We maintain road and rail embankments and hire out machines for the same work. Our crews now mow the steepest banks by hand, so we need a remote-controlled tracked slope mower with a front flail head.

1. It mows grass and light brush on slopes up to 40°, driving up, down and across.
2. Cutting width is 1,200 mm. Cutting height adjusts from 25 mm or lower to 90 mm or higher.
3. It travels at 1.6 km/h or more, also uphill.
4. The head follows ground that tilts 8° to either side of the machine's own stance.
5. The front linkage also carries other tools of up to 300 kg on nearly level ground. Hire customers change tools themselves and must not be able to swap the hoses.
6. With the head on, it is at most 3,000 mm long, 1,550 mm wide and 1,200 mm high, and weighs no more than 1,400 kg ready to work. It must climb our 20° trailer ramps without grounding its tail.
7. A stop button on the machine, a stop at the operator's console and loss of radio contact must each stop travel, cutter and engine. It must then stand still on a 40° bank.
8. It runs on petrol, which our crews already carry.
9. It works all day at up to 35 °C, in dust, wet grass and flying stones. Low branches must not reach the engine or the fuel tank.
10. Fuel, air filter and battery are dealt with on site with hand tools. Parts that hit the ground or stones must be replaceable one by one.
11. We expect to take 60 machines a year. This is a middle-priced professional machine: cost matters, but a day lost on hire matters more.

The choice of processes and suppliers is open.

## Design

**What a 40° bank asks for**

The dry machine is estimated at 1,016 kg. Seven ballast plates add 164 kg, and oil and fuel about 40 kg, so I calculate with 1,250 kg. Climbing 40° takes 1,250 × 9.81 × sin 40° = 7.9 kN, plus 0.9 kN of rolling resistance at a tenth of the ground load. The ground must also offer a grip of tan 40° = 0.84, hence 40 stepped, hardened steel cleats on each belt.

**Triangular tracks, bolted rigidly**

A low oval track would put the sprocket at ground level. Over belt and cleats the sprocket has a radius of 148 mm, so its motor, 150 mm across the flange, would hang 73 mm above the ground, among the stumps. With the sprocket at the top of a triangle the motor clears 255 mm. The price is a belt wrap of only 47°, or nearly three of 21 teeth.

Track units that rock freely would follow bumps better. Without a third support, though, the body would fall over its axle. So two 50 × 50 × 5 mm S355 beams run through the frame into both units. Half the machine on one track, tripled for jolts, is 18.4 kN at 300 mm from the frame. Nearly all of it can fall on the front beam. A gusset deepens that beam to 104 mm beside the frame, where it sees about 297 of the 355 MPa at which S355 yields. Inside the frame the bare beam alone would see 536 MPa (5.52 kN m / 10.3 cm³); how much the floor relieves it has to be worked out, or a stronger beam fitted.

**Balancing a head that hangs out in front**

Engine and pumps stand in the frame, with the engine behind the track motors to offset the head. By my weight table the centre of mass lies 319 mm behind the front idler's axle and 316 mm up. Facing downhill the machine therefore tips at 45° with the head just off the ground. Without the ballast the distance falls to 169 mm and the limit to 28°, which fails. The ballast plates are 320 mm long: at 260 mm, the weight of the head's wear plates would bring the limit down to 43°.

Longer tracks could replace the ballast, but they would need another 156 mm of contact and would scrub the turf harder in every turn. I keep 1,070 mm between idlers on a 1,000 mm gauge and stack the plates in the tail, which still clears a 24° ramp.

**Travel drive**

Each sprocket sits on a 400 cm³ hydraulic wheel motor with a built-in brake. Climbing needs 8.8 kN / 2 × 0.118 m = 520 N m a side; the motors give 700 rated and 1,000 peak. At 16 l/min they turn at 40 rpm, or 1.8 km/h. Holding the machine at 40° takes 932 N m in all, and each brake holds 1,200.

Peak drive pulls the rear idler forward with about 16 kN. A spring strong enough to resist that would load the belt all day. Two 40 mm cylinders push with 5 kN at 20 bar instead. Check valves lock them, and relief valves at 75 bar let the idler recoil 25 mm for a stone.

**Cutting 1,200 mm**

Sixteen hammers, 105 mm wide at 73 mm pitch, overlap by 32 mm. They sit in opposite pairs round a 114 mm tube. At 2,800 rpm their tips run at 54 m/s.

A motor on the rotor's end would stick out 140 mm into the brush. Placed inside the end plate and driving through three V-belts, it needs a guard only 71 mm deep. The 19 cm³ motor gives 55 N m rated.

The head rests on a roller with four height positions. In the lowest it rides on its skids and cuts at about 23 mm; the others give 43, 72 and 102 mm. The roller's scraper is bolted to a lug on each bracket, so that it can be changed alone.

Thrown stones strike the shell, which is welded to its end plates. Five plates of 3 mm wear steel line it, 23 kg with their bolts. Only strips less than 30 mm wide, at the folds and edges, stay bare.

**Lift and roll**

A 300 kg tool with its centre 870 mm ahead of the lift pivot asks 2.6 kN m, and the arm 0.2 more. Two 50/30 mm cylinders pull with 30 kN at 120 bar. On their shortest lever, 172 mm, that makes 5.2 kN m, which I rate at 4.5 to allow for friction. With the tool's weight tripled, each 40 × 60 × 4 mm arm beam sees about 180 MPa, half its yield strength, where its side plates end.

The head rolls 10° each way on one 75 mm pin. The belt drive makes its right end heavier, so the right spring presses 765 N harder at 215 mm from the pin. That levels the lifted head with 164 N m.

Both springs are compressed by 44 mm, and could throw their brackets at whoever unbolts them. So an M10 stud runs from the arm through each spring and a slot in its bracket. Its nut stands 45 mm above the bracket, which the roll raises by up to 41 mm.

**Power and heat**

At 40° the tracks take about 6 kW of engine power and the rotor, at 55 l/min and 160 bar, about 17. With charge pressure that makes 24 of the engine's 26 kW. When its speed sags, the controller slows the tracks.

Some 7 kW turns into heat. The cooler sheds 0.13 kW/K × 50 K = 6.5 kW, which leaves the rest to tank and pipes. Outside air reaches the engine's fan through its own duct, and a steel firewall separates engine and fuel tank.

**Stopping**

Two relays in series feed every valve, the ignition and the starter. The stop button and the receiver's two stop contacts lie in the relays' coil circuits, past the microcontroller. Any of them centres the pumps, closes the brakes, unloads the rotor and stops the engine.

**Making 60 a year**

That number pays for no press tools. Frame, arm, head and hoods are laser-cut, folded, sawn and welded, with 2 mm shims at the joints where weldments would otherwise bind. Wheels and pins are turned. Of the parts made for it, only the 960 hammers a year, investment-cast in 42CrMo4, and the rotation-moulded fuel tank need moulds. Engine, pumps, motors, cylinders, valves, belts, bearings, radio and lamps are bought.

**Hoses, assembly and service**

The head's three hoses hang in a bight beside the arm and end in flat-face couplers of three different sizes. The travel motors' hoses run inside the frame; one thin hose a side goes on through the track unit's inner plate to the tensioners.

The frame is welded first. Oil tank, power pack, bulkhead with fuel tank, lift, ballast and complete track units follow, then hood, cage and head. Four wing screws free the lid over the air cleaner, which lifts out through the cage. The battery slides out rearward once its two cables and one bolt are undone. Hammers, cleats, skids, wear plates and scraper unbolt singly.

**Check against the brief**

- Slopes: up and across met by calculation; it would tip at atan(751/316) = 67° and atan(500/316) = 58°. Downhill met only with the head floating or lifted 5° at most. At full lift the machine tips at 40°, and a 0.2 g stop at 40° acts like 48°, so the roller has to catch it. The controller enforces this from 25°, where such a stop at full lift acts like 35°; on 30° it would already act like 39°. To hold the 5° it needs an arm sensor, which isn't in the model yet. Safety against a fault in the controller is missed: tilt and arm switches must float the head past the microcontroller, whose count of live outputs must allow for them, or it would stop the machine with the head still up. Their places, their wiring and that count have to be worked out. The model doesn't have these switches yet, and they hold up the release. Grip and the engine's lubrication at 40° are to be tested; if the engine's maker doesn't allow that tilt, another engine is needed.
- Cut: met, 1,200 mm wide and about 23 to 102 mm high.
- Speed: met in normal growth, 1.8 km/h, also uphill. In heavy growth uphill it can fall below 1.6, for the engine has only 2 kW in hand. Is full speed there worth an engine of about 33 kW (rotor 23 at its relief valve's 220 bar, tracks 6, charge 1, and a tenth in hand) and a larger cooler to the buyer?
- Ground following: met, 10° each way.
- Tools: 300 kg met by the lift and, on the level, by balance (300 kg × 835 mm against 1,250 kg × 319 mm, even with the head on); the couplers cannot be swapped. Changing the head is awkward and to be tested with customers. The nut on each spring's stud is first run down onto the bracket; the bracket is then unbolted from the head, and stays on the arm with its spring. Once the bracket is bolted on again, the nut must be run back up by 45 mm, or the head cannot roll. If the nut is forgotten, the bracket jumps 44 mm but cannot leave the stud. That can still crush a hand, so a catch must bar the bracket's bolts until the nut is down.
- Size: met, about 2,710 × 1,370 × 1,052 mm. Mass: met, about 1,220 kg, to be weighed. Ramp: met, 24°.
- Stops: met in the machine's circuit, and the brakes hold at 40°. The operator's console, with its own stop, still has to be chosen to match the receiver. Hammers that run on can maim, so their motor has a brake valve, which closes when the rotor's oil is unloaded. Its setting and the run-down time are to be tested.
- Petrol: met. The tank takes about 22 l, which at some 10 l/h under full load lasts two hours, so a day's work needs several refills.
- Heat at 35 °C: to be tested, with little reserve; whether tank and pipes shed the last 0.5 kW must be calculated first, or the cooler enlarged. Dust, stones and branches: guards, flap and cage are fitted, to be tested.
- Service: met. Single replacement: met for hammers, cleats, skids, flap, roller, scraper and the wear plates that shield the head's welded shell. Missed for its end plates, which are welded on and need liners too.
- Price: not costed; to be done before release.

Two more weak spots remain. The idler sits nearer its outer tension cylinder, which carries 63% of the pull and could yield at 15 kN instead of 19 if the fork does not stay square. That is less than the 16 kN of peak drive, so its relief valve has to open above 80 bar (0.63 × 16 kN / 12.6 cm²). And across a 40° slope, 5 to 6 l of fuel can lie out of the pick-up's reach; a weighted hose that follows the fuel must replace the dip tube.

design.py (build123d, millimetres) builds the pieces and their assembly, and ends with product, the parts list, where each made piece names the folder of its shop programs. Its other words: bodies: what moves as one, the first standing still; joins: how the copies of a body hold; joints: a tree, each at 0 in the pose drawn; stops: copies that meet at the end of a range; loops: pins that close a linkage; couples: gears, screws, belts and cables; rolls: how it runs on the floor; springs: their two ends; cables: drawn only; order: each copy with the way it comes from, and how far; show: about six seconds of the product at work; along: threaded on before the wire is fixed; yearly: how many are made in a year; spec: the ratings, loads, sizes and flows of such a product; drives: what moves each axis; tools: tool points with their payload. Part 1 of 5:

FILE: design.py
"""Radio-controlled slope mower: a carrier on two delta tracks with a 1,200 mm flail head.

X points forward, Y to the left, Z up. Pairs of sizes are (x, z); sizes across the machine are
measured from its middle plane. Plates that are cut to the machine's side view keep its x and z.
"""

import math
from collections import defaultdict
from contextlib import contextmanager
from functools import cache

from build123d import *


X, Y, Z = Vector(1, 0, 0), Vector(0, 1, 0), Vector(0, 0, 1)
SIDES = {"right": -1, "left": 1}
CLEAR = {3: 3.4, 4: 4.5, 6: 6.6, 8: 9, 10: 11, 12: 13.5, 14: 15.5, 16: 17.5}
PITCH = {3: 0.5, 4: 0.7, 6: 1, 8: 1.25, 10: 1.5, 12: 1.75, 14: 2, 16: 2, 20: 2.5, 24: 3}
HEX = {6: (10, 4), 8: (13, 5.3), 10: (16, 6.4), 12: (18, 7.5), 14: (21, 8.8), 16: (24, 10)}  # across flats, head
NUT = {6: (5.2, 7), 8: (6.8, 9.2), 10: (8.4, 11.4), 12: (10.8, 14.4), 14: (12.8, 17)}  # hexagon, with nylon ring
WELD_NUT = {8: (14, 6.5, 10.5), 10: (17, 8, 12.5), 14: (22, 11, 16.8)}  # DIN 929: across flats, height, hole in the plate
WELD_NUT_HOLE, WELD_NUT_PILOT = {d: sizes[2] for d, sizes in WELD_NUT.items()}, 0.9
WASHER = {10: (20, 10.5, 2), 12: (24, 13, 2.5), 14: (28, 15, 2.5)}  # ISO 7089: outside, bore, thickness
LOCK_WASHER = {12: (19.5, 13, 2), 16: (25.4, 17, 3.4)}  # wedge-locking pairs
NIPPLE, NIPPLE_THREAD = 6, 5.5
CLIP_HOLE, CLIP_D, CLIP_W, CLIP_T, CLIP_REACH = 6.5, 10.5, 12, 1, 16  # P-clips
LEAD_IN = 1
DRILL_POINT = 140
PANEL_T, PANEL_R = 2, 2
PANEL_RIVET, PANEL_RIVET_HOLE = 5, 5.3
CLINCH_HOLE = 8.75
SHIM_T = 2  # the room between two weldments, which is shimmed as they come out

# Track units
TRACK_Y, BELT_W, BELT_T = 500, 270, 16
CLEATS, CLEAT_H, CLEAT_LOW, CLEAT_W, CLEAT_T, CLEAT_R = 40, 22, 15, 36, 3, 6
CLEAT_BOLT, CLEAT_BOLT_Y = 10, 95  # into tapped pads of the belt's cores
CLEAT_STEPS = ((-131, -81), (-25, 25), (81, 131)), ((-81, -33), (33, 81))
CORES, CORE_D, WINDOW_W = 2 * CLEATS, 14, 24  # forged steel cores in the belt, bare between its windows
LUG_Y, LUG_W, LUG_H, LUG_FOOT, LUG_TOP = 55, 34, 22, 30, 14  # the cores' guide horns
IDLER_R, ROAD_WHEEL_R, WHEEL_W = 87, 61, 70
IDLER_HOLES, IDLER_HOLE_D, IDLER_HOLE_R = 8, 30, 58
BELT_Z = CLEAT_H + BELT_T
FRONT_IDLER, REAR_IDLER = (415, BELT_Z + IDLER_R), (-655, BELT_Z + IDLER_R)
ROAD_WHEELS = [(x, BELT_Z + ROAD_WHEEL_R) for x in (-390, -235, 20, 257)]
SPROCKET, SPROCKET_TEETH, SPROCKET_R, SPROCKET_T, TOOTH_H = (-60, 330), 21, 110.3, 16, 15  # the radius is that of the belt's inner face
MESH_ANGLE = 100  # where the first cleat's core lies in the sprocket
BELT_WHEELS = [(REAR_IDLER, IDLER_R), (FRONT_IDLER, IDLER_R), (SPROCKET, SPROCKET_R)]
HUB_D, HUB_SEAT, HUB_L, HUB_FLANGE_T, HUB_KEY, KEYWAY_DEPTH = 128, 64, 140, 14, 12, 3.3
HUB_BOLTS, HUB_BOLT_R = 6, 51
BEARING_BORE, BEARING_RING, BEARING_D, BEARING_W = 30, 40.3, 62, 16  # 6206-2RS, one at each face of a wheel
BEARING_SPAN, BEARING_GAP = WHEEL_W, WHEEL_W - 2 * BEARING_W
SPINDLE_D, SPINDLE_SHORT, SPACER_WALL, BEARING_SEAT = 38, 0.5, 3.5, 61.98  # seat N7
TRACK_PLATE_Y, TRACK_PLATE_T = 338, 10
TRACK_IN = TRACK_PLATE_Y + TRACK_PLATE_T
COVER_Y, COVER_T, COVER_R, COVER_LIP = 606, 4, 81, 24
COVER_APEX, COVER_TAIL, COVER_HEEL, COVER_FOLD = (15, 382), (-620, 197), (-605, 76), 76
COVER_EYE, COVER_EYE_D, COVER_SLOT, COVER_SLOT_W = (2, 344), 20, ((0, 316), (-30, 240)), 10
BEAMS, BEAM, BEAM_WALL, BEAM_END = [(-95, 161), (152, 161)], 50, 5, 600
BEAM_PLAY, SLEEVE, SLEEVE_WALL, FLANGE_T = 1, 60, 4, 8
BEAM_GUSSET_H = (54, 30)  # at the frame and at the flange
SLEEVE_BOLTS = [(x, z) for x in (-24, 24) for z in (-47, 47)]
BEAM_BOLTS = [(x, z) for x in (-42, 42) for z in (-42, 42)]
# Belt tensioner: the rear idler's fork slides on two pins a side, pushed back by two cylinders
SLIDE_T, SLIDE_H, SLIDE_PLAY, RECOIL, TAKE_UP = 12, 50, 1, 25, 15
SLIDE_INSET, GUIDE_PIN, GUIDE_PLAY, TENSION_BAR_D = SLIDE_PLAY + SLIDE_T, 25, 0.4, 32
GUIDE_REACH, TENSIONER_L = 100, 180  # from the idler
GUIDE_AT, TENSION_BAR_AT = SLIDE_PINS = [(REAR_IDLER[0] + x, REAR_IDLER[1]) for x in (GUIDE_REACH, TENSIONER_L)]
TENSIONER_BORE, TENSIONER_D, TENSIONER_ROD, TENSIONER_EYE_W = 40, 50, 25, 52
PUSH_EYE_D, PUSH_EYE_W = 46, TENSIONER_EYE_W + 2 * SLIDE_PLAY  # the spindle's end bolts clamp each rod's eye behind its slide
TENSIONER_PORT, TENSIONER_VALVE = (38, 36), (36, 26)  # the valve's place along and above the barrel; its length and width
TENSIONER_Y = TRACK_IN + SLIDE_INSET + SLIDE_PLAY + TENSIONER_EYE_W / 2, COVER_Y - SLIDE_INSET - SLIDE_PLAY - TENSIONER_EYE_W / 2
MUD_HOLE, MUD_HOLE_SIZE = (-377, 141), (34, 34)
MOTOR_PILOT, MOTOR_FLANGE, MOTOR_FLANGE_T, MOTOR_SHAFT, MOTOR_BODY = 125, 150, 16, 40, 124
MOTOR_BOLTS = [(x, z) for x in (-57, 57) for z in (-57, 57)]
MOTOR_TAIL_Y, MOTOR_PORT_Y = 130, 158
WASHER_D, WASHER_T = 54, 6

# Blue struts between track plate and cage
STRUT_X, STRUT, STRUT_T, STRUT_Z, STRUT_L, STRUT_HOLES = (145, 375), 40, 5, 225, 510, (25, 75)
STRUT_PLATE_T, STRUT_PLATE_Z, RUNG_D, RUNG_Z = 8, (515, 665), 16, 497
STRUT_TIE_Z = (335, 420)
STRUT_PLATE_Y = TRACK_PLATE_Y - STRUT - STRUT_PLATE_T
STRUT_FEET = [(x - 22, STRUT_Z + z) for x in STRUT_X for z in STRUT_HOLES]
STRUT_HEADS = [(x - 22, STRUT_Z + STRUT_L - z) for x in STRUT_X for z in STRUT_HOLES]

# Frame
FRAME_Y, FRAME_T = 200, 8
FRAME_IN = FRAME_Y - FRAME_T
SHELF_Z, SHELF_T, SHELF_X = 500, 4, (-610, 66)
FRAME_OUTLINE = [(-618, SHELF_Z - SHELF_T), (-590, 335), (-1065, 230), (-1065, 170), (-520, 170), (-160, 120), (220, 120), (566, 176), (722, 332), (722, 545),
                 (330, 545), (290, 630), (225, 630), (140, SHELF_Z - SHELF_T)]
FRAME_WINDOW = [(470, 250), (560, 250), (675, 365), (675, 485), (470, 485)]
FIN_ROOM_X, FIN_ROOM_Y, FIN_ROOM_Z = (-468, -244), 217, 474  # frame sides and shelves are cut back 20 mm from the engine's fins
FLOOR_T, FLOOR_UNDER = 6, BEAMS[0][1] + BEAM / 2
FLOOR_Z = FLOOR_UNDER + FLOOR_T
FLOOR_LINE = [(-604, 466), (-553, FLOOR_UNDER), (560, FLOOR_UNDER), (712, 338), (712, 540)]
BELLY_T, BELLY_Y, BELLY_BAR_W, BELLY_BAR_T, BELLY_BAR_L = 4, 185, 25, 10, 300
BELLY_Z = FLOOR_UNDER - BEAM - BELLY_BAR_T - BELLY_T
BELLY_LINE = [(-540, 172), (-150, BELLY_Z), (210, BELLY_Z), (545, 176)]
BELLY_BOLTS = [(x, y) for x, _ in BEAMS for y in (-130, 130)]
STAY_BOLTS = [(-575, 442), (-515, 455)]
HOSE_HOLE, HOSE_HOLE_D = (190, 455), 50
ISOLATOR_Y, ISOLATOR_DOWN, ISOLATOR_L = 161, 70, 36  # in the rear wall
FRAME_CLIPS = [(-222, 466), (-130, 466)]
# With its counterweights it stands facing down 45 degrees with the head just off the ground, and 40 at full lift
WEIGHTS, WEIGHT_SIZE, WEIGHT_AT, WEIGHT_TRAY_T = 7, (320, 376, 25), Vector(-902, 0, 185), 15
WEIGHT_BOLTS = [(0, y) for y in (-120, 120)]

# Power pack
CRANK = Vector(-200, 0, 395)  # middle of the engine's drive face
ENGINE_BASE, MOUNT_H, MOUNT_D, FAN_FACE, FAN_SCREEN = 163, 40, 60, -320, 230
DUCT_X, DUCT_Y, DUCT_Z, DUCT_BACK, AIR_WINDOW_DOWN, AIR_WINDOW_SIZE = -550, 130, (250, 535), -647, 105, (230, 160)
CLEANER, CLEANER_D, CLEANER_H, CLEANER_WALL, AIR_FILTER_D = Vector(-165, 0, 300), 180, 130, 4, 150  # on the carburettor
ENGINE_FEET = [(x, y) for x in (-40, -210) for y in (-110, 110)]
ENGINE_SHAFT, BELL_L, BELL_BOLTS = 36.5, 95, [(y, z) for y in (-70, 70) for z in (-70, 70)]
SAE_B_PILOT, SAE_B_HOLES, SAE_A_PILOT, SAE_A_HOLES = 101.6, 146, 82.55, 106.4
PUMP_L, GEAR_PUMP_L, PUMP_SHAFT = 220, 180, 22
PUMP_X, PUMP_UNDER = CRANK.X + BELL_L, 62
PUMP_FOOT_X, PUMP_FOOT_W, PUMP_FOOT_T, PUMP_FOOT_BOLT_Y, PUMP_MOUNT_Y = 90, 50, 6, 18, 92  # x from the pump's flange
MOUNTS = [*[(CRANK.X + x, y) for x, y in ENGINE_FEET], *[(PUMP_X + PUMP_FOOT_X, s * PUMP_MOUNT_Y) for s in (-1, 1)]]
VALVE, VALVE_SIZE, VALVE_BOLTS = Vector(245, -105, FLOOR_Z), (190, 110, 90), [(x, y) for x in (-45, 75) for y in (-35, 35)]
BATTERY_SIZE, BATTERY_POST_H = (250, 97, 198), 8
BATTERY = Vector(-690, FRAME_Y + BATTERY_SIZE[1] / 2, 180)  # between the frame's tail and the left track
CLAMP_T, CLAMP_W, CLAMP_FOOT, CLAMP_LIP = 3, 60, 32, 30
CLAMP_BOLT = BATTERY - X * (BATTERY_SIZE[0] / 2 + CLAMP_T + CLAMP_FOOT - 13)
OIL_LINE, OIL_T, OIL_END_T, OIL_TOP_T = [(414, 499), (414, 199), (554, 199), (699, 344), (699, 499)], 3, 4, 8
OIL_Y, OIL_TOP_Z = FRAME_IN - SHIM_T - OIL_END_T, OIL_LINE[0][1] + OIL_TOP_T
SUCTION_Z, SUCTION_BORE, SUCTION_D, SUCTION_L, SUCTION_X = 240, 38, 45, 45, 50
FILTER_AT, FILLER_AT, GAUGE_AT, DRAINS_AT = (485, -85), (485, 25), (535, 50), [(442, -12), (442, 30)]
OIL_DRAIN, OIL_DRAIN_T = Vector(480, 0, OIL_LINE[1][1]), 12
DECK_Z, DECK_T, DECK_X = 560, 4, (400, 762)
DECK_BOLTS = [(455, 526), (630, 526)]  # the front pair lies inside the arc of the arm's rod pins
COOLER, COOLER_SIZE, COOLER_BOLTS, COOLER_FAN = Vector(625, 0, DECK_Z), (95, 280, 200), [(68, -70), (68, 70)], 180
TRAY_X, BULKHEAD_T, BULKHEAD_TOP = -228, 4, 830
FIREWALL_Y, FIREWALL_TOP, FIREWALL_SHOULDER, FIREWALL_ARCH = 286, 878, 810, (128, 525)
BULKHEAD_X = SHELF_X[1]
TRAY_BOLTS = [(-195, 272), (-10, 272)]
FUEL, FUEL_SIZE, FUEL_WALL, FUEL_NECK, FUEL_NECK_H, FUEL_MOUTH = Vector(-64, 0, SHELF_Z + BULKHEAD_T), (230, 500, 240), 5, 43, 134, 42
FUEL_NECK_Y, FUEL_THREAD, PICK_UP, PICK_UP_HOLE, FILLING_HOLE = 65, 20, (-60, 0), 14, 110
FUEL_FLARE, FUEL_FLARE_H, FUEL_SEAT, FUEL_TOP = 49, 36, 33, FUEL_SIZE[2] + FUEL_NECK_H  # the neck's wider end, and the depth to which it is drilled
RING_SEAT_D, RING_SEAT_TOP, RING_SEAT_END = 35, 40, 53  # narrower than the cap's thread, so that the O-ring passes its crests untouched
RING_LEAD_ANGLE, RING_LEAD_R = 15, 3  # the seat's lead-in to ISO 3601-2, and its rounded edge
FILL_TUBE_D, FILL_TUBE_BORE, AIR_SPACE, BLEED_HOLE = 31, 26, 26, 1.5
FILL_RING_D, FILL_RING_CORD, FILL_RING_Z = 30, 3, -RING_SEAT_TOP - 5  # an O-ring, squeezed by a fifth, seals and holds the fill tube
STRAP_Y, STRAP_W = 208, 30
PAD_L, PAD_T, PAD_GAP = 90, 15, 11  # sponge pads take up the tank's shrinkage and swelling
BOX, BOX_SIZE, BOX_WALL, BOX_LID = Vector(BULKHEAD_X, -35, 745), (200, 150, 50), 3, 6
GASKET_T, GASKET_SQUEEZED = 2, 1.6
BOX_BOLTS = [(u, v) for u in (-60, 60) for v in (-62, 62)]
LID_SCREWS = [(u, v) for u in (-93, 93) for v in (-68, 68)]
GLANDS, GLAND_H, GLAND_WALL = range(-75, 76, 30), 19, 8  # one under each of the board's sockets
BOARD_SIZE, BOARD_T, BOARD_Z, BOARD_V = (180, 100), 1.6, 12, 5
SOCKET_WAYS, SOCKET_PITCH, SOCKET_PEG = (5, 4, 5, 5, 3, 6), 4.2, 6.6  # Mini-Fit Jr, two rows
BOARD_HOLES = [(u, -32) for u in (-60, 0, 57)] + [(u, 45) for u in (-85, 0, 85)]
RECEIVER, RECEIVER_BOLTS = Vector(BULKHEAD_X, 220, 690), (-35, 35)  # in the open, left of the front hood
TILT_SENSOR, TILT_BOLTS = Vector(BULKHEAD_X, 108, 550), (-15, 15)
LAMP_CLIP_Z = 790
LOOM_HOLE, LOOM_HOLE_D = Vector(BULKHEAD_X, 108, 795), 26

# Lift
PIVOT, CYLINDER_BASE, ROD_END, LIFT_RANGE = (380, 300), (260, 586), (750, 358), (-15, 35)
SHAFT_D, SHAFT_PLAY, BOSS_D, BOSS_SEAT, BOSS_L = 30, 0.06, 56, 46, 28
ARM_Y, ARM_W, ARM_H, ARM_WALL = 245, 40, 60, 4
ARM_BOSS_D, ARM_BOSS_L, ARM_BOSS_Y, BUSH_D, BUSH_FLANGE, BUSH_PRESS = 60, 71, 242, 38, 3, 0.08
PIVOT_SHIM, ROD_EYE_W = 3, 36  # the shims are packed to suit the welded frame, at the arm and at the cylinders' feet; the rods' eyes float 2 mm each way
PIVOT_END = ARM_BOSS_Y + ARM_BOSS_L / 2 + BUSH_FLANGE + 0.5
CROSS_X, CROSS_W, CROSS_H, CROSS_WALL, CROSS_Y = 900, 60, 80, 6, 275
ARM_LUG_T, ROD_PIN = 8, 25
BORE, ROD, BARREL_D, STROKE, CLOSED = 50, 30, 60, 200, 390.5
CYLINDER_L = math.dist(CYLINDER_BASE, ROD_END)
NOSE_PLATE_X, NOSE_PLATE_T = CROSS_X + CROSS_W / 2, 25

# Roll joint and headstock
ROLL_Z, ROLL_RANGE, ROLL_PIN, ROLL_BUSH_D, ROLL_BOSS_D, ROLL_BOSS_L = 420, 10, 75, 83, 102, 95
ROLL_COLLAR, ROLL_COLLAR_T, NOSE_GUSSET_Y = 88, 12, 60
ROLL_STOP_Y, ROLL_STOP_D, ROLL_STOP_L, ROLL_STOP_TAIL = 85, 20, 50, 9
SPRING_Y, SPRING_L, SPRING_SEAT_D, SPRING_SEAT_L = 215, 132, 48, 14
# Outside diameter, wire, active coils, free length. They level the lifted head, whose drive end is the heavier
LIGHT_SPRING, HEAVY_SPRING = (66, 6, 8, 176), (70, 8, 7, 176)
SPRING_X, SPRING_Z = CROSS_X, PIVOT[1] + CROSS_H / 2
WING_W, WING_T, WING_BOLTS = 70, 10, [(y, 415) for y in (-18, 18)]
DRAW_STUD, DRAW_SLOT, DRAW_SLACK = 205, 42, 45  # the slack lets the head roll; with its nut run down, the stud holds the spring compressed
HEADSTOCK_X, HEADSTOCK_T, CHEEK_Y, CHEEK_T = NOSE_PLATE_X + NOSE_PLATE_T + BUSH_FLANGE + 0.5, 10, 122, 8
ROLL_END = HEADSTOCK_X + ROLL_BOSS_L + BUSH_FLANGE + 0.5
WEB_X, WEB_Z, HEADSTOCK_TOP = 1035, (360, 481), 472
GUIDE_T, GUIDE_BOLTS = 8, [(1064, 420), (1093, 430)]
RAILS, RAIL_D, RAIL_WALL, RAIL_END_T, EAR_Y, EAR_T = [(1170, 445), (1035, 335)], 45, 5, 20, 360, 10
RAIL_Y = EAR_Y - SHIM_T - RAIL_END_T

# Flail head
HEAD_Y, END_T, SHELL_T = 640, 8, 4
HEAD_IN = HEAD_Y - END_T
SHELL_LINE = [(1085, 95), (1085, 330), (1215, 440), (1380, 458), (1640, 295), (1640, 248)]
LINER_T, LINER_Y, LINER_BOLTS = 3, 615, (-510, -170, 170, 510)
# Width, rows of bolts, and places: the facet of the shell, and how far along it
LINERS = {"Rear liner": (216, (-60, 60), [(0, 118)]), "Liner plate": (142, (0,), [(1, 85), (2, 83), (3, 80), (3, 226)])}
END_FOOT = [(1645, 190), (1545, 80), (1480, 55), (1098, 55), (1000, 190)]
DRIVE_END_TOP = [(1000, 400), (950, 455), (950, 545), (1012, 598), (1160, 598), (1645, 300)]
IDLE_END_TOP = [(1000, 300), (1205, 456), (1385, 470), (1520, 398), (1645, 305)]
ROTOR, ROTOR_D, ROTOR_WALL, ROTOR_Y, STUB_D, STUB_IN = (1298, 228), 114.3, 6, 604, 45, 466
ROTOR_DISC_Y, ROTOR_DISC_T, ROTOR_DISC_GAP, DISC_T = (550, 476), 16, 0.75, 12
KEY_HOLE, KEY_HOLE_Y, KEY_HOLE_ANGLE = 10, 589, 50  # three round the tube, for the bearings' two set screws at 120 degrees
ACCESS_HOLE, ACCESS_ANGLE = 36, 135  # the last hammer's bolt comes out through the idle end plate
BLANKING_BOLT = (1530, 335)  # it shuts the hole for a counter-knife
ROTOR_BEARING, ROTOR_BEARING_H = 40, 51  # UCF208
ROTOR_BOLTS = [(x, z) for x in (-51, 51) for z in (-51, 51)]
BEARING_TURN, BEARING_FLOAT = {-1: 0, 1: -45}, 3  # the idle bearing stands on a corner, and finds its own place on the stub
ROTOR_SPACER_D = 50  # the pulley clamps the drive bearing's ring through it, which locates the rotor
GREASE_PORT, GREASE_AT, GREASE_ELBOW_H = (60, 20), (1427, 294), 6  # a pipe leads from each bearing to a nipple outside its end plate
SLOT_COVER_T, SLOT_COVER_BOLTS = 4, [(ROTOR[0] + x, 141) for x in (-40, 40)]
HAMMERS, HAMMER_W, CUT_W, TIP_R, HAMMER_R = 16, 105, 1200, 185, 90
# Opposite pairs wind once round the tube, a double helix: the hammers' forces and couples both cancel.
HAMMER_ANGLES = [180 * (k % 2) + 720 / HAMMERS * (k // 2) for k in range(HAMMERS)]
HAMMER_BOLT_L, HAMMER_BOLT_THREAD = 90, 34
HAMMER_EYE, HAMMER_EYE_W, HAMMER_BUSH, ROTOR_LUG_T, HAMMER_BUSH_WALL, ROTOR_LUG_GAP = 42, 40, 20, 10, 2.5, 42
HEAD_MOTOR, PULLEY_D, PULLEY_W, PULLEY_Y, PULLEY_HUB, GROOVES = (1075, 490), 125, 50, HEAD_Y + 13, 36, (10, 25, 40)  # SPA grooves
PULLEY_SHAFT, HEAD_MOTOR_SHAFT, MOTOR_PLATE_T = 35, 25, 15
BELT_SLACK, BELT_TAKE_UP = 22, 14  # how far the motor slides to fit the belts, and to tension them
BELT_ANGLE = math.degrees(math.atan2(HEAD_MOTOR[1] - ROTOR[1], HEAD_MOTOR[0] - ROTOR[0]))
BELT_WAY = X.rotate(Axis.Y, -BELT_ANGLE)
MOTOR_PLATE_BOLTS = [(u, v) for u in (-50, 10) for v in (-80, 80)]  # beside the belts, where a socket reaches them
MOTOR_NOSE, TENSION_LUG_T, TENSION_LUG_AT = 86, 10, 102  # along the belts, from the motor
JACK_T, JACK_H = 16, 20
GUARD_Y, GUARD_R, GUARD_FOOT, GUARD_FOOT_L, GUARD_BOLT_SPAN = PULLEY_Y + 58, 80, 36, 290, 214
GUARD_OUTLINE = [(1384, 272), (1170, 590), (958, 590), (958, 460), (1248, 142), (1384, 142)]
GUARD_FEET = [(0, 165), (3, 212)]  # the side of the outline, and how far along it
DEFLECTOR_Y, DEFLECTOR_T, DEFLECTOR_POSTS, DEFLECTOR_BOLT = GUARD_Y - 6, 4, [(1404, 250), (1404, 165)], (1602, 213)
SKID_T, RUNNER_T, RUNNER_W, RUNNER_Y, SKID_BOLTS = 6, 8, 40, HEAD_Y - 5, [(1135, 95), (1250, 95), (1470, 92)]
ROLLER_D, ROLLER_WALL, ROLLER_Y, ROLLER_BEARING, ROLLER_BEARING_H, ROLLER_BOLTS = 133, 3.2, HEAD_Y - 55, 25, 36, (-49.5, 49.5)  # UCFL205
ROLLER = (1000, ROLLER_D / 2)
BRACKET_Y, BRACKET_T, BRACKET_BOLTS, SCRAPER = HEAD_Y + SHIM_T, 8, [(1025, 235), (1062, 178)], (950, 142)
HEIGHT_STEPS = (20, 0, -20, -40)
SCRAPER_W, SCRAPER_T, POST_TUBE_D, POST_TUBE_WALL = 30, 8, 20, 5
SCRAPER_LUG_L, SCRAPER_LUG_Y = 40, BRACKET_Y - 20
FLAP_T, FLAP_Z, FLAP_BOLT_Z, FLAP_BOLTS, STRIP_T = 6, (35, 283), 265, range(-600, 601, 120), 8

# Engine hood
HOOD_Y = 300
HOOD_IN = HOOD_Y - PANEL_T
TAIL_LINE = [(-620, 470), (-800, 830), (-735, 935), (-545, 935)]
LID_LINE = [(-543, 935), (BULKHEAD_X, 845)]
HOOD_FRONT = [(-535, 928), (BULKHEAD_X, 839), (BULKHEAD_X, 530), (-40, 550), (-215, 470)]
SHELF_SCREWS, BULKHEAD_SCREWS = [(-560, 481), (-400, 481), (-240, 481)], [(44, 570), (44, 780)]
LID_SEAM = TRAY_X + PANEL_T  # over the firewall: the engine's lid comes off while the fuel tank stays shut
LID_LATCHES, COVER_SCREWS = [(-340, 885), (-470, 895)], [(40, 823), (-195, 862)]
INSET_OUTLINE = [(-775, 812), (-650, 572), (-575, 508), (BULKHEAD_X, 700), (BULKHEAD_X, 810), (12, 810), (-4, 835), (-600, 838)]
INSET_RIVETS = [(-745, 797), (-650, 612), (-592, 548), (-565, 818), (-270, 828)]
INTAKE_FACE, INTAKE_SPREAD, INTAKE_Y, INTAKE_T = [(-490, 765), (-520, 597), (-64, 735), (-84, 780)], (35, 55, 85, 42), 365, 1.5
MESH_HOLE, MESH_PITCH, GRILLE_PITCH = 9, 14, 12
HOOD_CLIPS = INSET_RIVETS[3:]  # on the left they hold the stop button's cable too
STOP_BUTTON_Y, EXHAUST = 255, Vector(-650, -150, 760)  # on the tail

# Front hood
NOSE_Y = 150
NOSE_LINE = [(BULKHEAD_X, 832), (135, 856), (488, 860), (686, 773), (750, DECK_Z)]
TRIM_LINE = [(135, 860.5), (489, 864.5), (689.5, 776.5), (751, 572)]
ARCH, ARCH_R, ARCH_BAND, TRIM_W = (335, 420), 240, 50, 28
TRIM_RIVETS = [(150, 840), (485, 847), (712, 650), (335, 685)]
NOSE_FOOT_BOLTS, NOSE_SCREWS, NOSE_LAMP = [(585, 169), (725, 169)], (660, 790), (645, 630)
COUPLER_Y, COUPLER_PLATE_T, PLUG_L, COUPLER_L, COUPLER_TAIL = 105, 10, 40, 108, 30  # on the left of the nose
COUPLERS = [(506, 748), (390, 748), (446, 748)]  # return, pressure and drain
# ISO 16028 size, nose, sleeve and bulkhead thread: no hose fits another's plug
COUPLER_SIZES = {"Return": (19, 30, 46, 30), "Coupler": (12.5, 24.5, 38, 22), "Leak oil": (6.3, 16.1, 28, 16)}

# Roll cage
CAGE_FOOT_T = 6
CAGE_Y, CAGE_REAR, CAGE_SLOPE = TRACK_PLATE_Y + CAGE_FOOT_T / 2, -995, 27
HOOP_D, HOOP_R, HOOP_KNEE, HOOP_NOSE, TUBE_WALL = 40, 100, (65, 850), 225, 2
TOP_RAIL_D, TOP_RAIL_R, TOP_RAIL_Z, POST_X = 25, 65, 1035, -495
FRONT_BAR, FRONT_BAR_D, TOP_BAR, CAGE_CHEEK_T = (28, 908), 35, (-135, 978), 6
CAGE_BAR_Y = CAGE_Y - TOP_RAIL_D / 2 - CAGE_CHEEK_T
SLATS, SLAT_W, SLAT_T, STAY_T, STAY_TOP = (-130, 0, 130), 30, 6, 8, (-950, 795)
TAB_W, TAB_L, TAB_T, TAB_HOLE, WORK_LAMP_Y, CUBE_LAMP_Y = 40, 60, 5, 32, 262, 282


# ---------------------------------------------------------------- drawing aids

def side(spot, y=0):
    """A point of the side view, at y."""
    return Vector(spot[0], y, spot[1])


def about(centre, offsets, angle=0):
    """A hole pattern laid round a centre."""
    return [tuple(Vector(*centre) + Vector(*offset).rotate(Axis.Z, angle))[:2] for offset in offsets]


def polar(centre, length, angle):
    return about(centre, [(length, 0)], angle)[0]


def at(origin, axis=Z, across=None):
    """The place of a piece whose z lies along axis and whose x lies along across."""
    return Plane(Vector(origin), x_dir=across or (Y if abs(Vector(axis).X) > 0.9 else X), z_dir=axis).location


def rounded(points, radius=0):
    face = Face(Wire.make_polygon([Vector(p) for p in points]))
    face = face if face.normal_at().Z >= 0 else -face
    return face.fillet_2d(radius, face.vertices()) if radius else face


def holes(d, *spots):
    with Locations(*spots):
        Circle(d / 2, mode=Mode.SUBTRACT)


def slots(d, length, *spots, angle=0):
    with Locations(*spots):
        SlotCenterToCenter(length, d, rotation=angle, mode=Mode.SUBTRACT)


def bore(d, axis, *points, depth=30):
    """Holes through a wall, reaching half the depth to each side of the points."""
    with Locations(*[at(p, axis) for p in points]):
        Cylinder(d / 2, depth, mode=Mode.SUBTRACT)


def rod(d, start, way, length, mode=Mode.ADD):
    add(Solid.make_cylinder(d / 2, length, Plane(Vector(start), z_dir=way)), mode=mode)


def block(x, y, z, radius=0, along=Axis.Z, mode=Mode.ADD):
    """A box between the limits x, y and z, its edges along one axis rounded."""
    box = Solid.make_box(x[1] - x[0], y[1] - y[0], z[1] - z[0], Plane((x[0], y[0], z[0])))
    add(box.fillet(radius, box.edges().filter_by(along)) if radius else box, mode=mode)


def half_section(*corners):
    """Half the section of a turned piece, from corners (diameter, z) or (diameter, z, chamfer)."""
    plain, points = [Vector(c[0] / 2, 0, c[1]) for c in corners], []
    for k, (corner, p) in enumerate(zip(corners, plain)):
        neighbours = plain[k - 1], plain[(k + 1) % len(plain)]
        points += [p + (n - p).normalized() * corner[2] for n in neighbours] if len(corner) > 2 else [p]
    return Face(Wire.make_polygon(points))


def tapped_end(d, z, way, depth=None):
    """A blind tapped hole in the end face at z of a turned piece; way is +1 or -1 into the metal."""
    depth, core = depth or 2 * d + 2, d - PITCH[d]
    floor = depth + 3 * PITCH[d]
    tip = floor + core / 2 / math.tan(math.radians(DRILL_POINT / 2))
    corners = [(0, 0), (d, 0), (d, depth), (core, depth), (core, floor), (0, tip)]
    revolve(half_section(*[(across, z + way * deep) for across, deep in corners]), Axis.Z, mode=Mode.SUBTRACT)


def box_tube(w, h, wall):
    """The section of a cold-formed hollow section."""
    outer = rounded([(-w / 2, -h / 2), (w / 2, -h / 2), (w / 2, h / 2), (-w / 2, h / 2)], 2 * wall)
    return Face(outer.outer_wire(), [outer.outer_wire().offset_2d(-wall)])


def round_tube(d, wall):
    return Face(Wire.make_circle(d / 2), [Wire.make_circle(d / 2 - wall)])


def wraps(wheels):
    """For wheels (centre, radius), counter-clockwise: the angles at which a belt meets and leaves each."""
    leaves = [math.degrees(math.atan2(b[1] - a[1], b[0] - a[0]) - math.acos((ra - rb) / math.dist(a, b)))
              for (a, ra), (b, rb) in zip(wheels, wheels[1:] + wheels[:1])]
    return [(leaves[k - 1], leaves[k - 1] + (leaves[k] - leaves[k - 1]) % 360) for k in range(len(wheels))]


def belt_line(wheels, out=0):
    """The closed line that lies so far outside the wheels."""
    ends = [[Vector(polar(centre, r + out, a)) for a in (on, (on + off) / 2, off)] for (centre, r), (on, off) in zip(wheels, wraps(wheels))]
    return Wire([edge for arc, after in zip(ends, ends[1:] + ends[:1]) for edge in (Edge.make_three_point_arc(*arc), Edge.make_line(arc[2], after[0]))])


@cache
def belt_stations(count=CLEATS):
    """Places evenly spaced on the track's pitch line: x along the belt, z outward."""
    line = belt_line(BELT_WHEELS, BELT_T / 2)
    start = line.param_at_point(polar(SPROCKET, SPROCKET_R + BELT_T / 2, MESH_ANGLE))
    spots = [(start + k / count) % 1 for k in range(count)]
    ways = [(line.position_at(u), line.tangent_at(u)) for u in spots]
    return [at((p.X, 0, p.Y), (t.Y, 0, -t.X), (-t.X, 0, -t.Y)) for p, t in ways]


def moved_edges(points, distances):
    """A flat polygon with each edge moved inward by its distance."""
    normal = sum((a.cross(b) for a, b in zip(points, points[1:] + points[:1])), Vector()).normalized()
    inward = [normal.cross((b - a).normalized()) for a, b in zip(points, points[1:] + points[:1])]
    corners = []
    for k, p in enumerate(points):
        m, n, a, b = inward[k - 1], inward[k], distances[k - 1], distances[k]
        c = m.dot(n)
        corners.append(p + (m * (a - b * c) + n * (b - a * c)) / (1 - c * c))
    return corners, inward


def folded(t, r, metal, facets, corner=0):
    """Sheet of thickness t, bent with the inside radius r. The facets are one of its faces, drawn with sharp folds:
    each after the first starts with two points on an edge of an earlier one. metal: the side of the first facet on which the sheet lies."""
    facets = [[Vector(p) for p in facet] for facet in facets]
    inward = [moved_edges(f, [0] * len(f))[1] for f in facets]
    normal = inward[0][0].cross(inward[0][1]).normalized()
    normals, setbacks, bends = [normal if normal.dot(metal) > 0 else -normal], [[0] * len(f) for f in facets], []
    for k, facet in enumerate(facets[1:], 1):
        parent, edge = next((i, j) for i, f in enumerate(facets[:k]) for j, (a, b) in enumerate(zip(f, f[1:] + f[:1]))
                            if all((p - a).cross((b - a).normalized()).length < 0.01 for p in facet[:2]))
        out, on = -inward[parent][edge], inward[k][0]
        angle, hinge = out.get_angle(on), out.cross(on).normalized()
        reach = r + t if on.dot(normals[parent]) > 0 else -r
        setbacks[parent][edge] = setbacks[k][0] = abs(reach) * math.tan(math.radians(angle / 2))
        normals.append(normals[parent].rotate(Axis((0, 0, 0), hinge), angle))
        bends.append((parent, edge, k, hinge, angle, reach))
    flats = [moved_edges(f, s)[0] for f, s in zip(facets, setbacks)]
    solids = []
    for flat, setback, n in zip(flats, setbacks, normals):
        face = Face(Wire.make_polygon(flat))
        free = [v for v in face.vertices() for k, p in enumerate(flat) if (Vector(v) - p).length < 0.01 and not (setback[k - 1] or setback[k])]
        solids.append(Solid.extrude(face.fillet_2d(corner, free) if corner and free else face, n * t))
    for parent, edge, k, hinge, angle, reach in bends:
        a, b, n = flats[parent][edge], flats[parent][(edge + 1) % len(flats[parent])], normals[parent]
        span = sorted((p - a).dot(hinge) for p in (a, b, *flats[k][:2]))[1:3]
        p, q = (a + hinge * s for s in span)
        solids.append(Solid.revolve(Face(Wire.make_polygon([p, q, q + n * t, p + n * t])), angle, Axis(p + n * reach, hinge)))
    return solids[0].fuse(*solids[1:]).clean()


def band(line, y0, y1):
    """The facets of a strip that follows a line of the side view."""
    return [[side(a, y0), side(a, y1), side(b, y1), side(b, y0)] for a, b in zip(line, line[1:])]


def flange(a, b, way, gap=0, slant=0):
    """A facet that stands on the edge a to b, reaching along way."""
    along = (b - a).normalized()
    a, b = a + along * gap, b - along * gap
    return [a, b, b + way - along * slant, a + way + along * slant]


def pan_wall(a, b, way, gap):
    """A flange with a relief at each end of its bend; beyond that it comes within gap of the corners."""
    along, out = (b - a).normalized(), way.normalized()
    end = [(3.5, out * 6), (gap, out * 8), (gap, way)]
    return [a + along * 3.5, b - along * 3.5, *[b - along * back + p for back, p in end], *[a + along * back + p for back, p in reversed(end)]]


def mesh(facet, margin, d=MESH_HOLE, pitch=MESH_PITCH):
    """Perforates a convex facet in staggered rows along its longest edge."""
    field, inward = moved_edges(facet, [margin] * len(facet))
    k = max(range(len(field)), key=lambda i: (facet[(i + 1) % len(facet)] - facet[i]).length)
    along, up = (facet[(k + 1) % len(facet)] - facet[k]).normalized(), inward[k]
    grid = (field[k] + along * pitch * (i + j % 2 / 2) + up * pitch * 0.87 * j for j in range(30) for i in range(-20, 60))
    bore(d, along.cross(up), *[p for p in grid if all((p - q).dot(n) > -0.01 for q, n in zip(field, inward))], depth=6)


def mirrored(piece):
    with BuildPart() as part:
        add(piece)
        mirror(about=Plane.XZ, mode=Mode.REPLACE)
    return part.part


def tube_length(d, wall, length):
    with BuildPart() as part:
        extrude(round_tube(d, wall), length, dir=Z)
    return part.part


def flat_washer(d, hole, t):
    with BuildPart() as part:
        with BuildSketch():
            Circle(d / 2)
            holes(hole, (0, 0))
        extrude(amount=t)
    return part.part


# ---------------------------------------------------------------- track units

def make_track_plate():
    with BuildPart() as part:
        with BuildSketch(Plane.XZ):
            add(rounded([(-600, 85), (-420, 66), (460, 66), (460, 170), (385, 215), (385, 325), (95, 335), (30, 420), (-150, 420), (-200, 290), (-600, 170)], 20))
            add(rounded([(-393, 124), (-345, 124), (-318, 150), (-190, 150), (-190, 245), (-393, 185)], 8), mode=Mode.SUBTRACT)
            add(rounded([(225, 150), (315, 150), (315, 285), (225, 290)], 15), mode=Mode.SUBTRACT)
            holes(MOTOR_PILOT + 0.4, SPROCKET)
            holes(CLEAR[12], *about(SPROCKET, MOTOR_BOLTS), FRONT_IDLER, *ROAD_WHEELS, *SLIDE_PINS)
            holes(10, *STRUT_FEET, *[p for beam in BEAMS for p in about(beam, BEAM_BOLTS)])
            with Locations(*BEAMS):
                RectangleRounded(BEAM + 2, BEAM + 2, 4, mode=Mode.SUBTRACT)
        extrude(amount=TRACK_PLATE_T / 2, both=True)
    return part.part


def make_track_sleeve():
    with BuildPart() as part:
        extrude(box_tube(SLEEVE, SLEEVE, SLEEVE_WALL), COVER_Y - FLANGE_T - TRACK_IN, dir=Z)
    return part.part


def make_sleeve_flange():
    with BuildPart() as part:
        with BuildSketch():
            RectangleRounded(78, 122, 10)
            RectangleRounded(BEAM + 2, BEAM + 2, 4, mode=Mode.SUBTRACT)
            holes(8, *SLEEVE_BOLTS)
        extrude(amount=FLANGE_T)
    return part.part


def make_track_cover_right():
    """The grey outer plate: a lip along its upper rear edge, and a skirt that leans out along its foot."""
    y = -COVER_Y
    nose = [polar(FRONT_IDLER, COVER_R * 1.3, a) for a in (24, -20)]
    heel, toe = side(COVER_HEEL, y), side((nose[1][0], COVER_FOLD), y)
    face = [heel, toe, side(nose[0], y), side(COVER_APEX, y), side(COVER_TAIL, y)]
    lip = flange(side(COVER_APEX, y), side(COVER_TAIL, y), -Y * COVER_LIP)
    skirt = flange(heel, side((FRONT_IDLER[0] + 45, COVER_FOLD), y), Vector(0, -14, -28), slant=14)
    with BuildPart() as part:
        add(folded(COVER_T, 6, -Y, [face, skirt, lip]))
        with BuildSketch(Plane.XZ.offset(COVER_Y)):
            add(rounded([FRONT_IDLER, polar(FRONT_IDLER, 160, 64), (600, 200), (600, 20), polar(FRONT_IDLER, 160, -33)]))
            holes(2 * COVER_R, FRONT_IDLER)
        extrude(amount=COVER_T, mode=Mode.SUBTRACT)
        with BuildSketch(Plane.XZ.offset(COVER_Y)):
            with Locations(*BEAMS):
                RectangleRounded(BEAM + 2, BEAM + 2, 4)
            with Locations(MUD_HOLE):
                RectangleRounded(*MUD_HOLE_SIZE, 6)
            with Locations(COVER_EYE):
                Circle(COVER_EYE_D / 2)
            SlotCenterPoint((Vector(COVER_SLOT[0]) + Vector(COVER_SLOT[1])) / 2, COVER_SLOT[0], COVER_SLOT_W)
        extrude(amount=COVER_T, mode=Mode.SUBTRACT)
        bore(CLEAR[12], Y, *[side(p, y) for p in (FRONT_IDLER, *ROAD_WHEELS, *SLIDE_PINS)], depth=10)
        bore(CLEAR[8], Y, *[side(p, y) for beam in BEAMS for p in about(beam, SLEEVE_BOLTS)], depth=10)
    return part.part


def make_track_cover_left():
    return mirrored(make_track_cover_right())


def make_tension_slide():
    """One side of the rear idler's fork; the origin is the idler's axis. Its slots run on a guide pin and on the tension bar."""
    length = TENSIONER_L + TAKE_UP
    with BuildPart() as part:
        with BuildSketch(Plane.XZ):
            SlotCenterPoint((length / 2, 0), (0, 0), SLIDE_H)
            holes(CLEAR[12], (0, 0))
            slots(GUIDE_PIN + GUIDE_PLAY, RECOIL + TAKE_UP - GUIDE_PLAY, *[(x + (TAKE_UP - RECOIL) / 2, 0) for x in (GUIDE_REACH, TENSIONER_L)])
        extrude(amount=SLIDE_T / 2, both=True)
    return part.part


def guide_pin_blank():
    """z = 0 lies on the track plate or the cover."""
    length = SLIDE_INSET + SLIDE_PLAY
    with BuildPart() as part:
        revolve(half_section((0, 0), (GUIDE_PIN, 0, 0.5), (GUIDE_PIN, length, LEAD_IN), (0, length)), Axis.Z)
    return part.part


def make_guide_pin():
    with BuildPart() as part:
        add(guide_pin_blank())
        bore(12, Z, (0, 0, 0), depth=60)
    return part.part


def make_tension_bar():
    """It stands between track plate and cover; each end carries a cylinder's foot and a slide."""
    end, shoulder = (COVER_Y - TRACK_IN) / 2, (TENSIONER_Y[1] - TENSIONER_Y[0] - TENSIONER_EYE_W) / 2
    with BuildPart() as part:
        revolve(half_section((0, -end), (GUIDE_PIN, -end, LEAD_IN), (GUIDE_PIN, -shoulder), (TENSION_BAR_D, -shoulder), (TENSION_BAR_D, shoulder),
                             (GUIDE_PIN, shoulder), (GUIDE_PIN, end, LEAD_IN), (0, end)), Axis.Z)
        tapped_end(12, -end, 1)
        tapped_end(12, end, -1)
    return part.part


TENSIONER_FLOOR, TENSIONER_PISTON, TENSIONER_BARREL_L = 28, 20, 112


def make_tension_cylinder():
    """Along z from its foot's pin, which lies along x; its valve stands on +y."""
    top = TENSIONER_FLOOR + RECOIL + TAKE_UP + TENSIONER_PISTON + 2
    (along, above), (length, width) = TENSIONER_PORT, TENSIONER_VALVE
    with BuildPart() as part:
        revolve(half_section((0, 15), (TENSIONER_D, 15, 4), (TENSIONER_D, TENSIONER_BARREL_L, 2), (TENSIONER_ROD + 0.1, TENSIONER_BARREL_L),
                             (TENSIONER_ROD + 0.1, top), (TENSIONER_BORE, top), (TENSIONER_BORE, TENSIONER_FLOOR), (0, TENSIONER_FLOOR)), Axis.Z)
        rod(42, (-TENSIONER_EYE_W / 2, 0, 0), X, TENSIONER_EYE_W)
        bore(GUIDE_PIN + 0.1, X, (0, 0, 0), depth=TENSIONER_EYE_W)
        block((-width / 2, width / 2), (TENSIONER_BORE / 2 + 1, above + 11), (along - length / 2, along + length / 2), 3)
    return part.part


def make_tension_rod():
    """Along -z from the eye, which lies on the idler's spindle."""
    back = TENSIONER_FLOOR + RECOIL + 1 - TENSIONER_L
    with BuildPart() as part:
        revolve(half_section((0, back), (TENSIONER_BORE - 0.1, back), (TENSIONER_BORE - 0.1, back + TENSIONER_PISTON), (TENSIONER_ROD, back + TENSIONER_PISTON),
                             (TENSIONER_ROD, -18), (0, -18)), Axis.Z)
        rod(PUSH_EYE_D, (-PUSH_EYE_W / 2, 0, 0), X, PUSH_EYE_W)
        bore(BEARING_BORE, X, (0, 0, 0), depth=PUSH_EYE_W)
    return part.part


def spindle(inset, eye=0):
    """z = 0 is the middle of the wheel; the shoulder lies toward the track plate. It ends short of its spacer, so the outer bolt clamps the bearings."""
    start, end, seat = TRACK_IN + inset - TRACK_Y, COVER_Y - inset - SPINDLE_SHORT - TRACK_Y, BEARING_SPAN / 2
    slim, foot = BEARING_BORE - 0.4, [(SPINDLE_D, start, LEAD_IN)]
    if eye:
        shoulder, start = start + eye, start + SPINDLE_SHORT
        foot = [(slim, start, LEAD_IN), (slim, shoulder), (SPINDLE_D, shoulder)]
    with BuildPart() as part:
        revolve(half_section((0, start), *foot, (SPINDLE_D, -seat), (BEARING_BORE, -seat), (BEARING_BORE, seat + 1), (slim, seat + 2), (slim, end, LEAD_IN), (0, end)), Axis.Z)
        tapped_end(12, start, 1)
        tapped_end(12, end, -1, 30)
    return part.part


def make_spindle():
    return spindle(0)


def make_tension_spindle():
    return spindle(SLIDE_INSET, PUSH_EYE_W)


def make_spindle_spacer():
    return tube_length(SPINDLE_D, SPACER_WALL, COVER_Y - TRACK_Y - BEARING_SPAN / 2)

def make_tension_spacer():
    return tube_length(SPINDLE_D, SPACER_WALL, COVER_Y - SLIDE_INSET - PUSH_EYE_W - TRACK_Y - BEARING_SPAN / 2)


def make_bearing_spacer():
    return tube_length(SPINDLE_D, SPACER_WALL, BEARING_GAP)


def track_wheel(radius):
    """A wheel with a seat for a 6206 bearing in each face."""
    half = [(BEARING_D - 6, BEARING_GAP / 2), (BEARING_SEAT, BEARING_GAP / 2), (BEARING_SEAT, WHEEL_W / 2, LEAD_IN), (2 * radius, WHEEL_W / 2, 3)]
    with BuildPart() as part:
        revolve(half_section(*half, *[(c[0], -c[1], *c[2:]) for c in reversed(half)]), Axis.Z)
    return part.part


def make_idler():
    with BuildPart() as part:
        add(track_wheel(IDLER_R))
        with PolarLocations(IDLER_HOLE_R, IDLER_HOLES, 180 / IDLER_HOLES):
            Hole(IDLER_HOLE_D / 2)
    return part.part


def make_road_wheel():
    return track_wheel(ROAD_WHEEL_R)


HUB_BOLT_CIRCLE = [polar((0, 0), HUB_BOLT_R, 360 * k / HUB_BOLTS) for k in range(HUB_BOLTS)]


def make_sprocket_hub():
    """z = 0 is the middle of the sprocket, which is bolted to the flange."""
    end, face = HUB_L / 2, -SPROCKET_T / 2
    with BuildPart() as part:
        revolve(half_section((MOTOR_SHAFT, -end, LEAD_IN), (HUB_SEAT, -end, LEAD_IN), (HUB_SEAT, face - HUB_FLANGE_T), (HUB_D, face - HUB_FLANGE_T, LEAD_IN),
                             (HUB_D, face, LEAD_IN), (HUB_SEAT, face), (HUB_SEAT, end, LEAD_IN), (MOTOR_SHAFT, end, LEAD_IN)), Axis.Z)
        block((0, MOTOR_SHAFT / 2 + KEYWAY_DEPTH), (-HUB_KEY / 2, HUB_KEY / 2), (-end, end), mode=Mode.SUBTRACT)  # keyway, DIN 6885
        bore(12, Z, *[(x, y, face - HUB_FLANGE_T / 2) for x, y in HUB_BOLT_CIRCLE])
    return part.part


def make_sprocket_disc():
    """Its teeth stand in the belt's windows and push the steel cores at the cord line; nearly three are in mesh."""
    seat = CORE_D / 2 + 1
    middle = SPROCKET_R + (BELT_T - CORE_D) / 2 + seat
    gap = Face(belt_line([((middle, 0), seat), ((middle + 30, 0), seat + 7)]))
    with BuildPart() as part:
        with BuildSketch():
            Circle(SPROCKET_R + TOOTH_H)
            with PolarLocations(0, SPROCKET_TEETH, MESH_ANGLE):
                add(gap, mode=Mode.SUBTRACT)
            holes(HUB_SEAT + 0.4, (0, 0))
            holes(CLEAR[12], *HUB_BOLT_CIRCLE)
        extrude(amount=SPROCKET_T / 2, both=True)
    return part.part


def make_end_washer():
    return flat_washer(WASHER_D, CLEAR[12], WASHER_T)


def make_cleat():
    """A hardened channel across the belt; the teeth of its two blades are staggered. z = 0 lies on the belt."""
    half = BELT_W / 2
    blades = []
    for x, teeth in zip((CLEAT_W / 2, -CLEAT_W / 2), CLEAT_STEPS):
        crest = [p for a, b in teeth for p in ((a, CLEAT_LOW), (a + 8, CLEAT_H), (b - 8, CLEAT_H), (b, CLEAT_LOW))]
        blades.append([(x, y, z) for y, z in ((half, 0), (-half, 0), (-half, CLEAT_LOW), *crest, (half, CLEAT_LOW))])
    foot = [(-CLEAT_W / 2, -half, 0), (CLEAT_W / 2, -half, 0), (CLEAT_W / 2, half, 0), (-CLEAT_W / 2, half, 0)]
    with BuildPart() as part:
        add(folded(CLEAT_T, CLEAT_R, Z, [foot, *blades]))
        bore(CLEAR[CLEAT_BOLT], Z, (0, -CLEAT_BOLT_Y, 0), (0, CLEAT_BOLT_Y, 0))
    return part.part


CLEAT_PADS = [station * Pos(0, y, 0) for station in belt_stations() for y in (-CLEAT_BOLT_Y, CLEAT_BOLT_Y)]


def make_track_belt():
    """Its cores reach across it, and their tapped pads lie bare under the cleats, so no rubber is clamped. Between two windows each core is a round bar."""
    lug = rounded([(-LUG_FOOT / 2, -BELT_T / 2 + 3), (-LUG_TOP / 2, -BELT_T / 2 - LUG_H), (LUG_TOP / 2, -BELT_T / 2 - LUG_H), (LUG_FOOT / 2, -BELT_T / 2 + 3)])
    lugs = [Solid.extrude(Plane.XZ.offset(y - LUG_W / 2) * lug, -Y * LUG_W) for y in (-LUG_Y, LUG_Y)]
    with BuildPart() as part:
        with BuildSketch(Plane.XZ):
            add(Face(belt_line(BELT_WHEELS, BELT_T), [belt_line(BELT_WHEELS)]))
        extrude(amount=BELT_W / 2, both=True)
        with BuildSketch(Plane.XZ):
            add(Face(belt_line(BELT_WHEELS, BELT_T + 1), [belt_line(BELT_WHEELS, -1)]))
        extrude(amount=WINDOW_W / 2, both=True, mode=Mode.SUBTRACT)
        with Locations(*[station * Rot(90, 0, 0) for station in belt_stations(CORES)]):
            Cylinder(CORE_D / 2, WINDOW_W)
        add([station * one for station in belt_stations() for one in lugs])
        with Locations(*CLEAT_PADS):
            Cylinder(CLEAT_BOLT / 2, BELT_T + 2, mode=Mode.SUBTRACT)
    return part.part


def make_travel_motor():
    """Orbital wheel motor with brake. z = 0 is the flange's face, +z points to the sprocket."""
    nose, tail = TRACK_Y - HUB_L / 2 - TRACK_PLATE_Y - 10, MOTOR_TAIL_Y - TRACK_PLATE_Y
    with BuildPart() as part:
        revolve(half_section((0, tail), (MOTOR_BODY, tail, 6), (MOTOR_BODY, tail + 55), (MOTOR_BODY - 14, tail + 55), (MOTOR_BODY - 14, tail + 110),
                             (MOTOR_BODY, tail + 110), (MOTOR_BODY, 0), (MOTOR_PILOT, 0), (MOTOR_PILOT, nose, 3), (54.1, nose), (54.1, 0), (0, 0)), Axis.Z)
        block((-MOTOR_FLANGE / 2, MOTOR_FLANGE / 2), (-MOTOR_FLANGE / 2, MOTOR_FLANGE / 2), (-MOTOR_FLANGE_T, 0), 16)
        block((30, 62), (-38, 38), (tail + 6, tail + 50), 5, Axis.X)  # port face: 2 x G1/2, G1/4 brake and drain
        bore(CLEAR[12], Z, *[(x, y, -MOTOR_FLANGE_T / 2) for x, y in MOTOR_BOLTS], depth=MOTOR_FLANGE_T)
    return part.part


def key_seat(d, w, depth, z0, z1):
    """Cuts a DIN 6885 key seat into a shaft, on its +x side."""
    with BuildSketch(Plane.YZ.offset(d / 2 - depth)) as seat:
        with Locations((0, (z0 + z1) / 2)):
            SlotOverall(z1 - z0, w, rotation=90)
    extrude(seat.sketch, d, dir=X, mode=Mode.SUBTRACT)


def parallel_key(w, h, length):
    """DIN 6885 A: it lies along z, on x = 0."""
    with BuildPart() as part:
        with BuildSketch(Plane.YZ):
            SlotOverall(length, w, rotation=90)
        extrude(amount=h)
    return part.part


def make_travel_shaft():
    """z = 0 is the middle of the sprocket."""
    end = HUB_L / 2 - 1
    with BuildPart() as part:
        revolve(half_section((0, TRACK_PLATE_Y - TRACK_Y + 0.1), (54, TRACK_PLATE_Y - TRACK_Y + 0.1), (54, -HUB_L / 2), (MOTOR_SHAFT, -HUB_L / 2),
                             (MOTOR_SHAFT, end, LEAD_IN), (0, end)), Axis.Z)
        key_seat(MOTOR_SHAFT, HUB_KEY, 5, -50, 50)
        tapped_end(12, end, -1)
    return part.part


def make_strut():
    """Angle steel along z; its corner is the origin. The holes are alike at both ends, so it serves on both sides."""
    with BuildPart() as part:
        with BuildSketch():
            Polygon((0, 0), (STRUT, 0), (STRUT, STRUT_T), (STRUT_T, STRUT_T), (STRUT_T, STRUT), (0, STRUT), align=None)
        extrude(amount=STRUT_L)
        bore(CLEAR[10], Y, *[(22, 0, z) for h in STRUT_HOLES for z in (h, STRUT_L - h)], depth=2 * STRUT_T)
    return part.part


def make_strut_plate():
    (x0, x1), (z0, z1) = STRUT_X, STRUT_PLATE_Z
    with BuildPart() as part:
        with BuildSketch(Plane.XZ):
            add(rounded([(x0 - 15, z0), (x1 + 10, z0), (x1 + 10, z1), (x0 - 15, z1)], 8))
            holes(CLEAR[12], CYLINDER_BASE)
        extrude(amount=STRUT_PLATE_T / 2, both=True)
    return part.part


def make_strut_tie():
    with BuildPart() as part:
        block((STRUT_X[0], STRUT_X[1] - STRUT), (-STRUT_T / 2, STRUT_T / 2), STRUT_TIE_Z)
    return part.part


def make_strut_rung():
    with BuildPart() as part:
        rod(RUNG_D, (0, 0, 0), Z, STRUT_X[1] - STRUT_X[0] - STRUT_T)
    return part.part


# ---------------------------------------------------------------- frame and tanks

def make_frame_side():
    with BuildPart() as part:
        with BuildSketch(Plane.XZ):
            add(rounded(FRAME_OUTLINE, 10))
            add(rounded([(x, z) for x, z in zip((*FIN_ROOM_X, *FIN_ROOM_X[::-1]), (FIN_ROOM_Z, FIN_ROOM_Z, 600, 600))], 15), mode=Mode.SUBTRACT)
            add(rounded(FRAME_WINDOW, 30), mode=Mode.SUBTRACT)
            add(rounded([(-480, 260), (-220, 260), (-220, 430), (-480, 430)], 40), mode=Mode.SUBTRACT)  # way to oil filter and starter
            holes(152, SPROCKET)
            holes(BOSS_SEAT + 0.4, PIVOT, CYLINDER_BASE)
            holes(HOSE_HOLE_D, HOSE_HOLE)
            holes(PANEL_RIVET_HOLE, *FRAME_CLIPS)
            holes(CLEAR[8], *DECK_BOLTS)
            holes(WELD_NUT_HOLE[10], *STAY_BOLTS)
            with Locations(*[(x, z - BEAM_PLAY / 2) for x, z in BEAMS]):  # it sits on the beams
                RectangleRounded(BEAM + BEAM_PLAY, BEAM + BEAM_PLAY, 2 * BEAM_WALL, mode=Mode.SUBTRACT)
        extrude(amount=FRAME_T / 2, both=True)
    return part.part


REAR_WALL_DOWN = (side(FLOOR_LINE[1]) - side(FLOOR_LINE[0])).normalized()
REAR_WALL_OUT = Y.cross(REAR_WALL_DOWN)
ISOLATOR = at(side(FLOOR_LINE[0], ISOLATOR_Y) + REAR_WALL_DOWN * ISOLATOR_DOWN - REAR_WALL_OUT * FLOOR_T, REAR_WALL_OUT)

AIR_WINDOW = side(FLOOR_LINE[0]) + REAR_WALL_DOWN * AIR_WINDOW_DOWN


def make_floor():
    with BuildPart() as part:
        add(folded(FLOOR_T, 9, X, band(FLOOR_LINE, -FRAME_IN, FRAME_IN)))
        bore(CLEAR[10], Z, *[(x, y, FLOOR_Z) for x, y in MOUNTS])
        bore(CLEAR[8], Z, *[VALVE + Vector(x, y, 0) for x, y in VALVE_BOLTS])
        with BuildSketch(Plane(AIR_WINDOW, x_dir=Y, z_dir=REAR_WALL_OUT)):
            RectangleRounded(*AIR_WINDOW_SIZE, 20)
        extrude(amount=-FLOOR_T, mode=Mode.SUBTRACT)
        bore(24.5, REAR_WALL_OUT, ISOLATOR.position)
        bore(50, Z, (-330, 0, FLOOR_Z), (30, 0, FLOOR_Z), OIL_DRAIN)  # drains: engine oil, water, hydraulic oil
    return part.part


def make_axle_beam():
    """It runs through the frame into the sleeves of both track units."""
    with BuildPart() as part:
        extrude(box_tube(BEAM, BEAM, BEAM_WALL), BEAM_END, dir=Z, both=True)
    return part.part


def make_belly_bar():
    """Welded under an axle beam, it takes the belly plate's bolts."""
    with BuildPart() as part:
        Box(BELLY_BAR_W, BELLY_BAR_T, BELLY_BAR_L)
        bore(8, Y, *[(0, 0, y) for _, y in BELLY_BOLTS[:2]])
    return part.part


def make_beam_flange():
    """Welded on its inboard face only: the track plate lies flat on the other."""
    with BuildPart() as part:
        with BuildSketch():
            RectangleRounded(116, 116, 12)
            with Locations((BEAM_PLAY / 2, 0)):  # it is pushed against the beam's rear face for welding
                RectangleRounded(BEAM + BEAM_PLAY, BEAM + BEAM_PLAY, 2 * BEAM_WALL, mode=Mode.SUBTRACT)
            holes(CLEAR[10], *BEAM_BOLTS)
        extrude(amount=FLANGE_T)
    return part.part


def make_beam_gusset():
    """It stands on an axle beam, from the frame side along x to the beam's flange."""
    reach = TRACK_PLATE_Y - FLANGE_T - FRAME_Y
    with BuildPart() as part:
        with BuildSketch(Plane.XZ):
            add(rounded([(0, 0), (reach, 0), (reach, BEAM_GUSSET_H[1]), (0, BEAM_GUSSET_H[0])]))
        extrude(amount=FLANGE_T / 2, both=True)
    return part.part


def make_weight_tray():
    with BuildPart() as part:
        with BuildSketch():
            Rectangle(WEIGHT_SIZE[0], 2 * FRAME_IN)
            holes(16, *WEIGHT_BOLTS)
        extrude(amount=WEIGHT_TRAY_T)
    return part.part
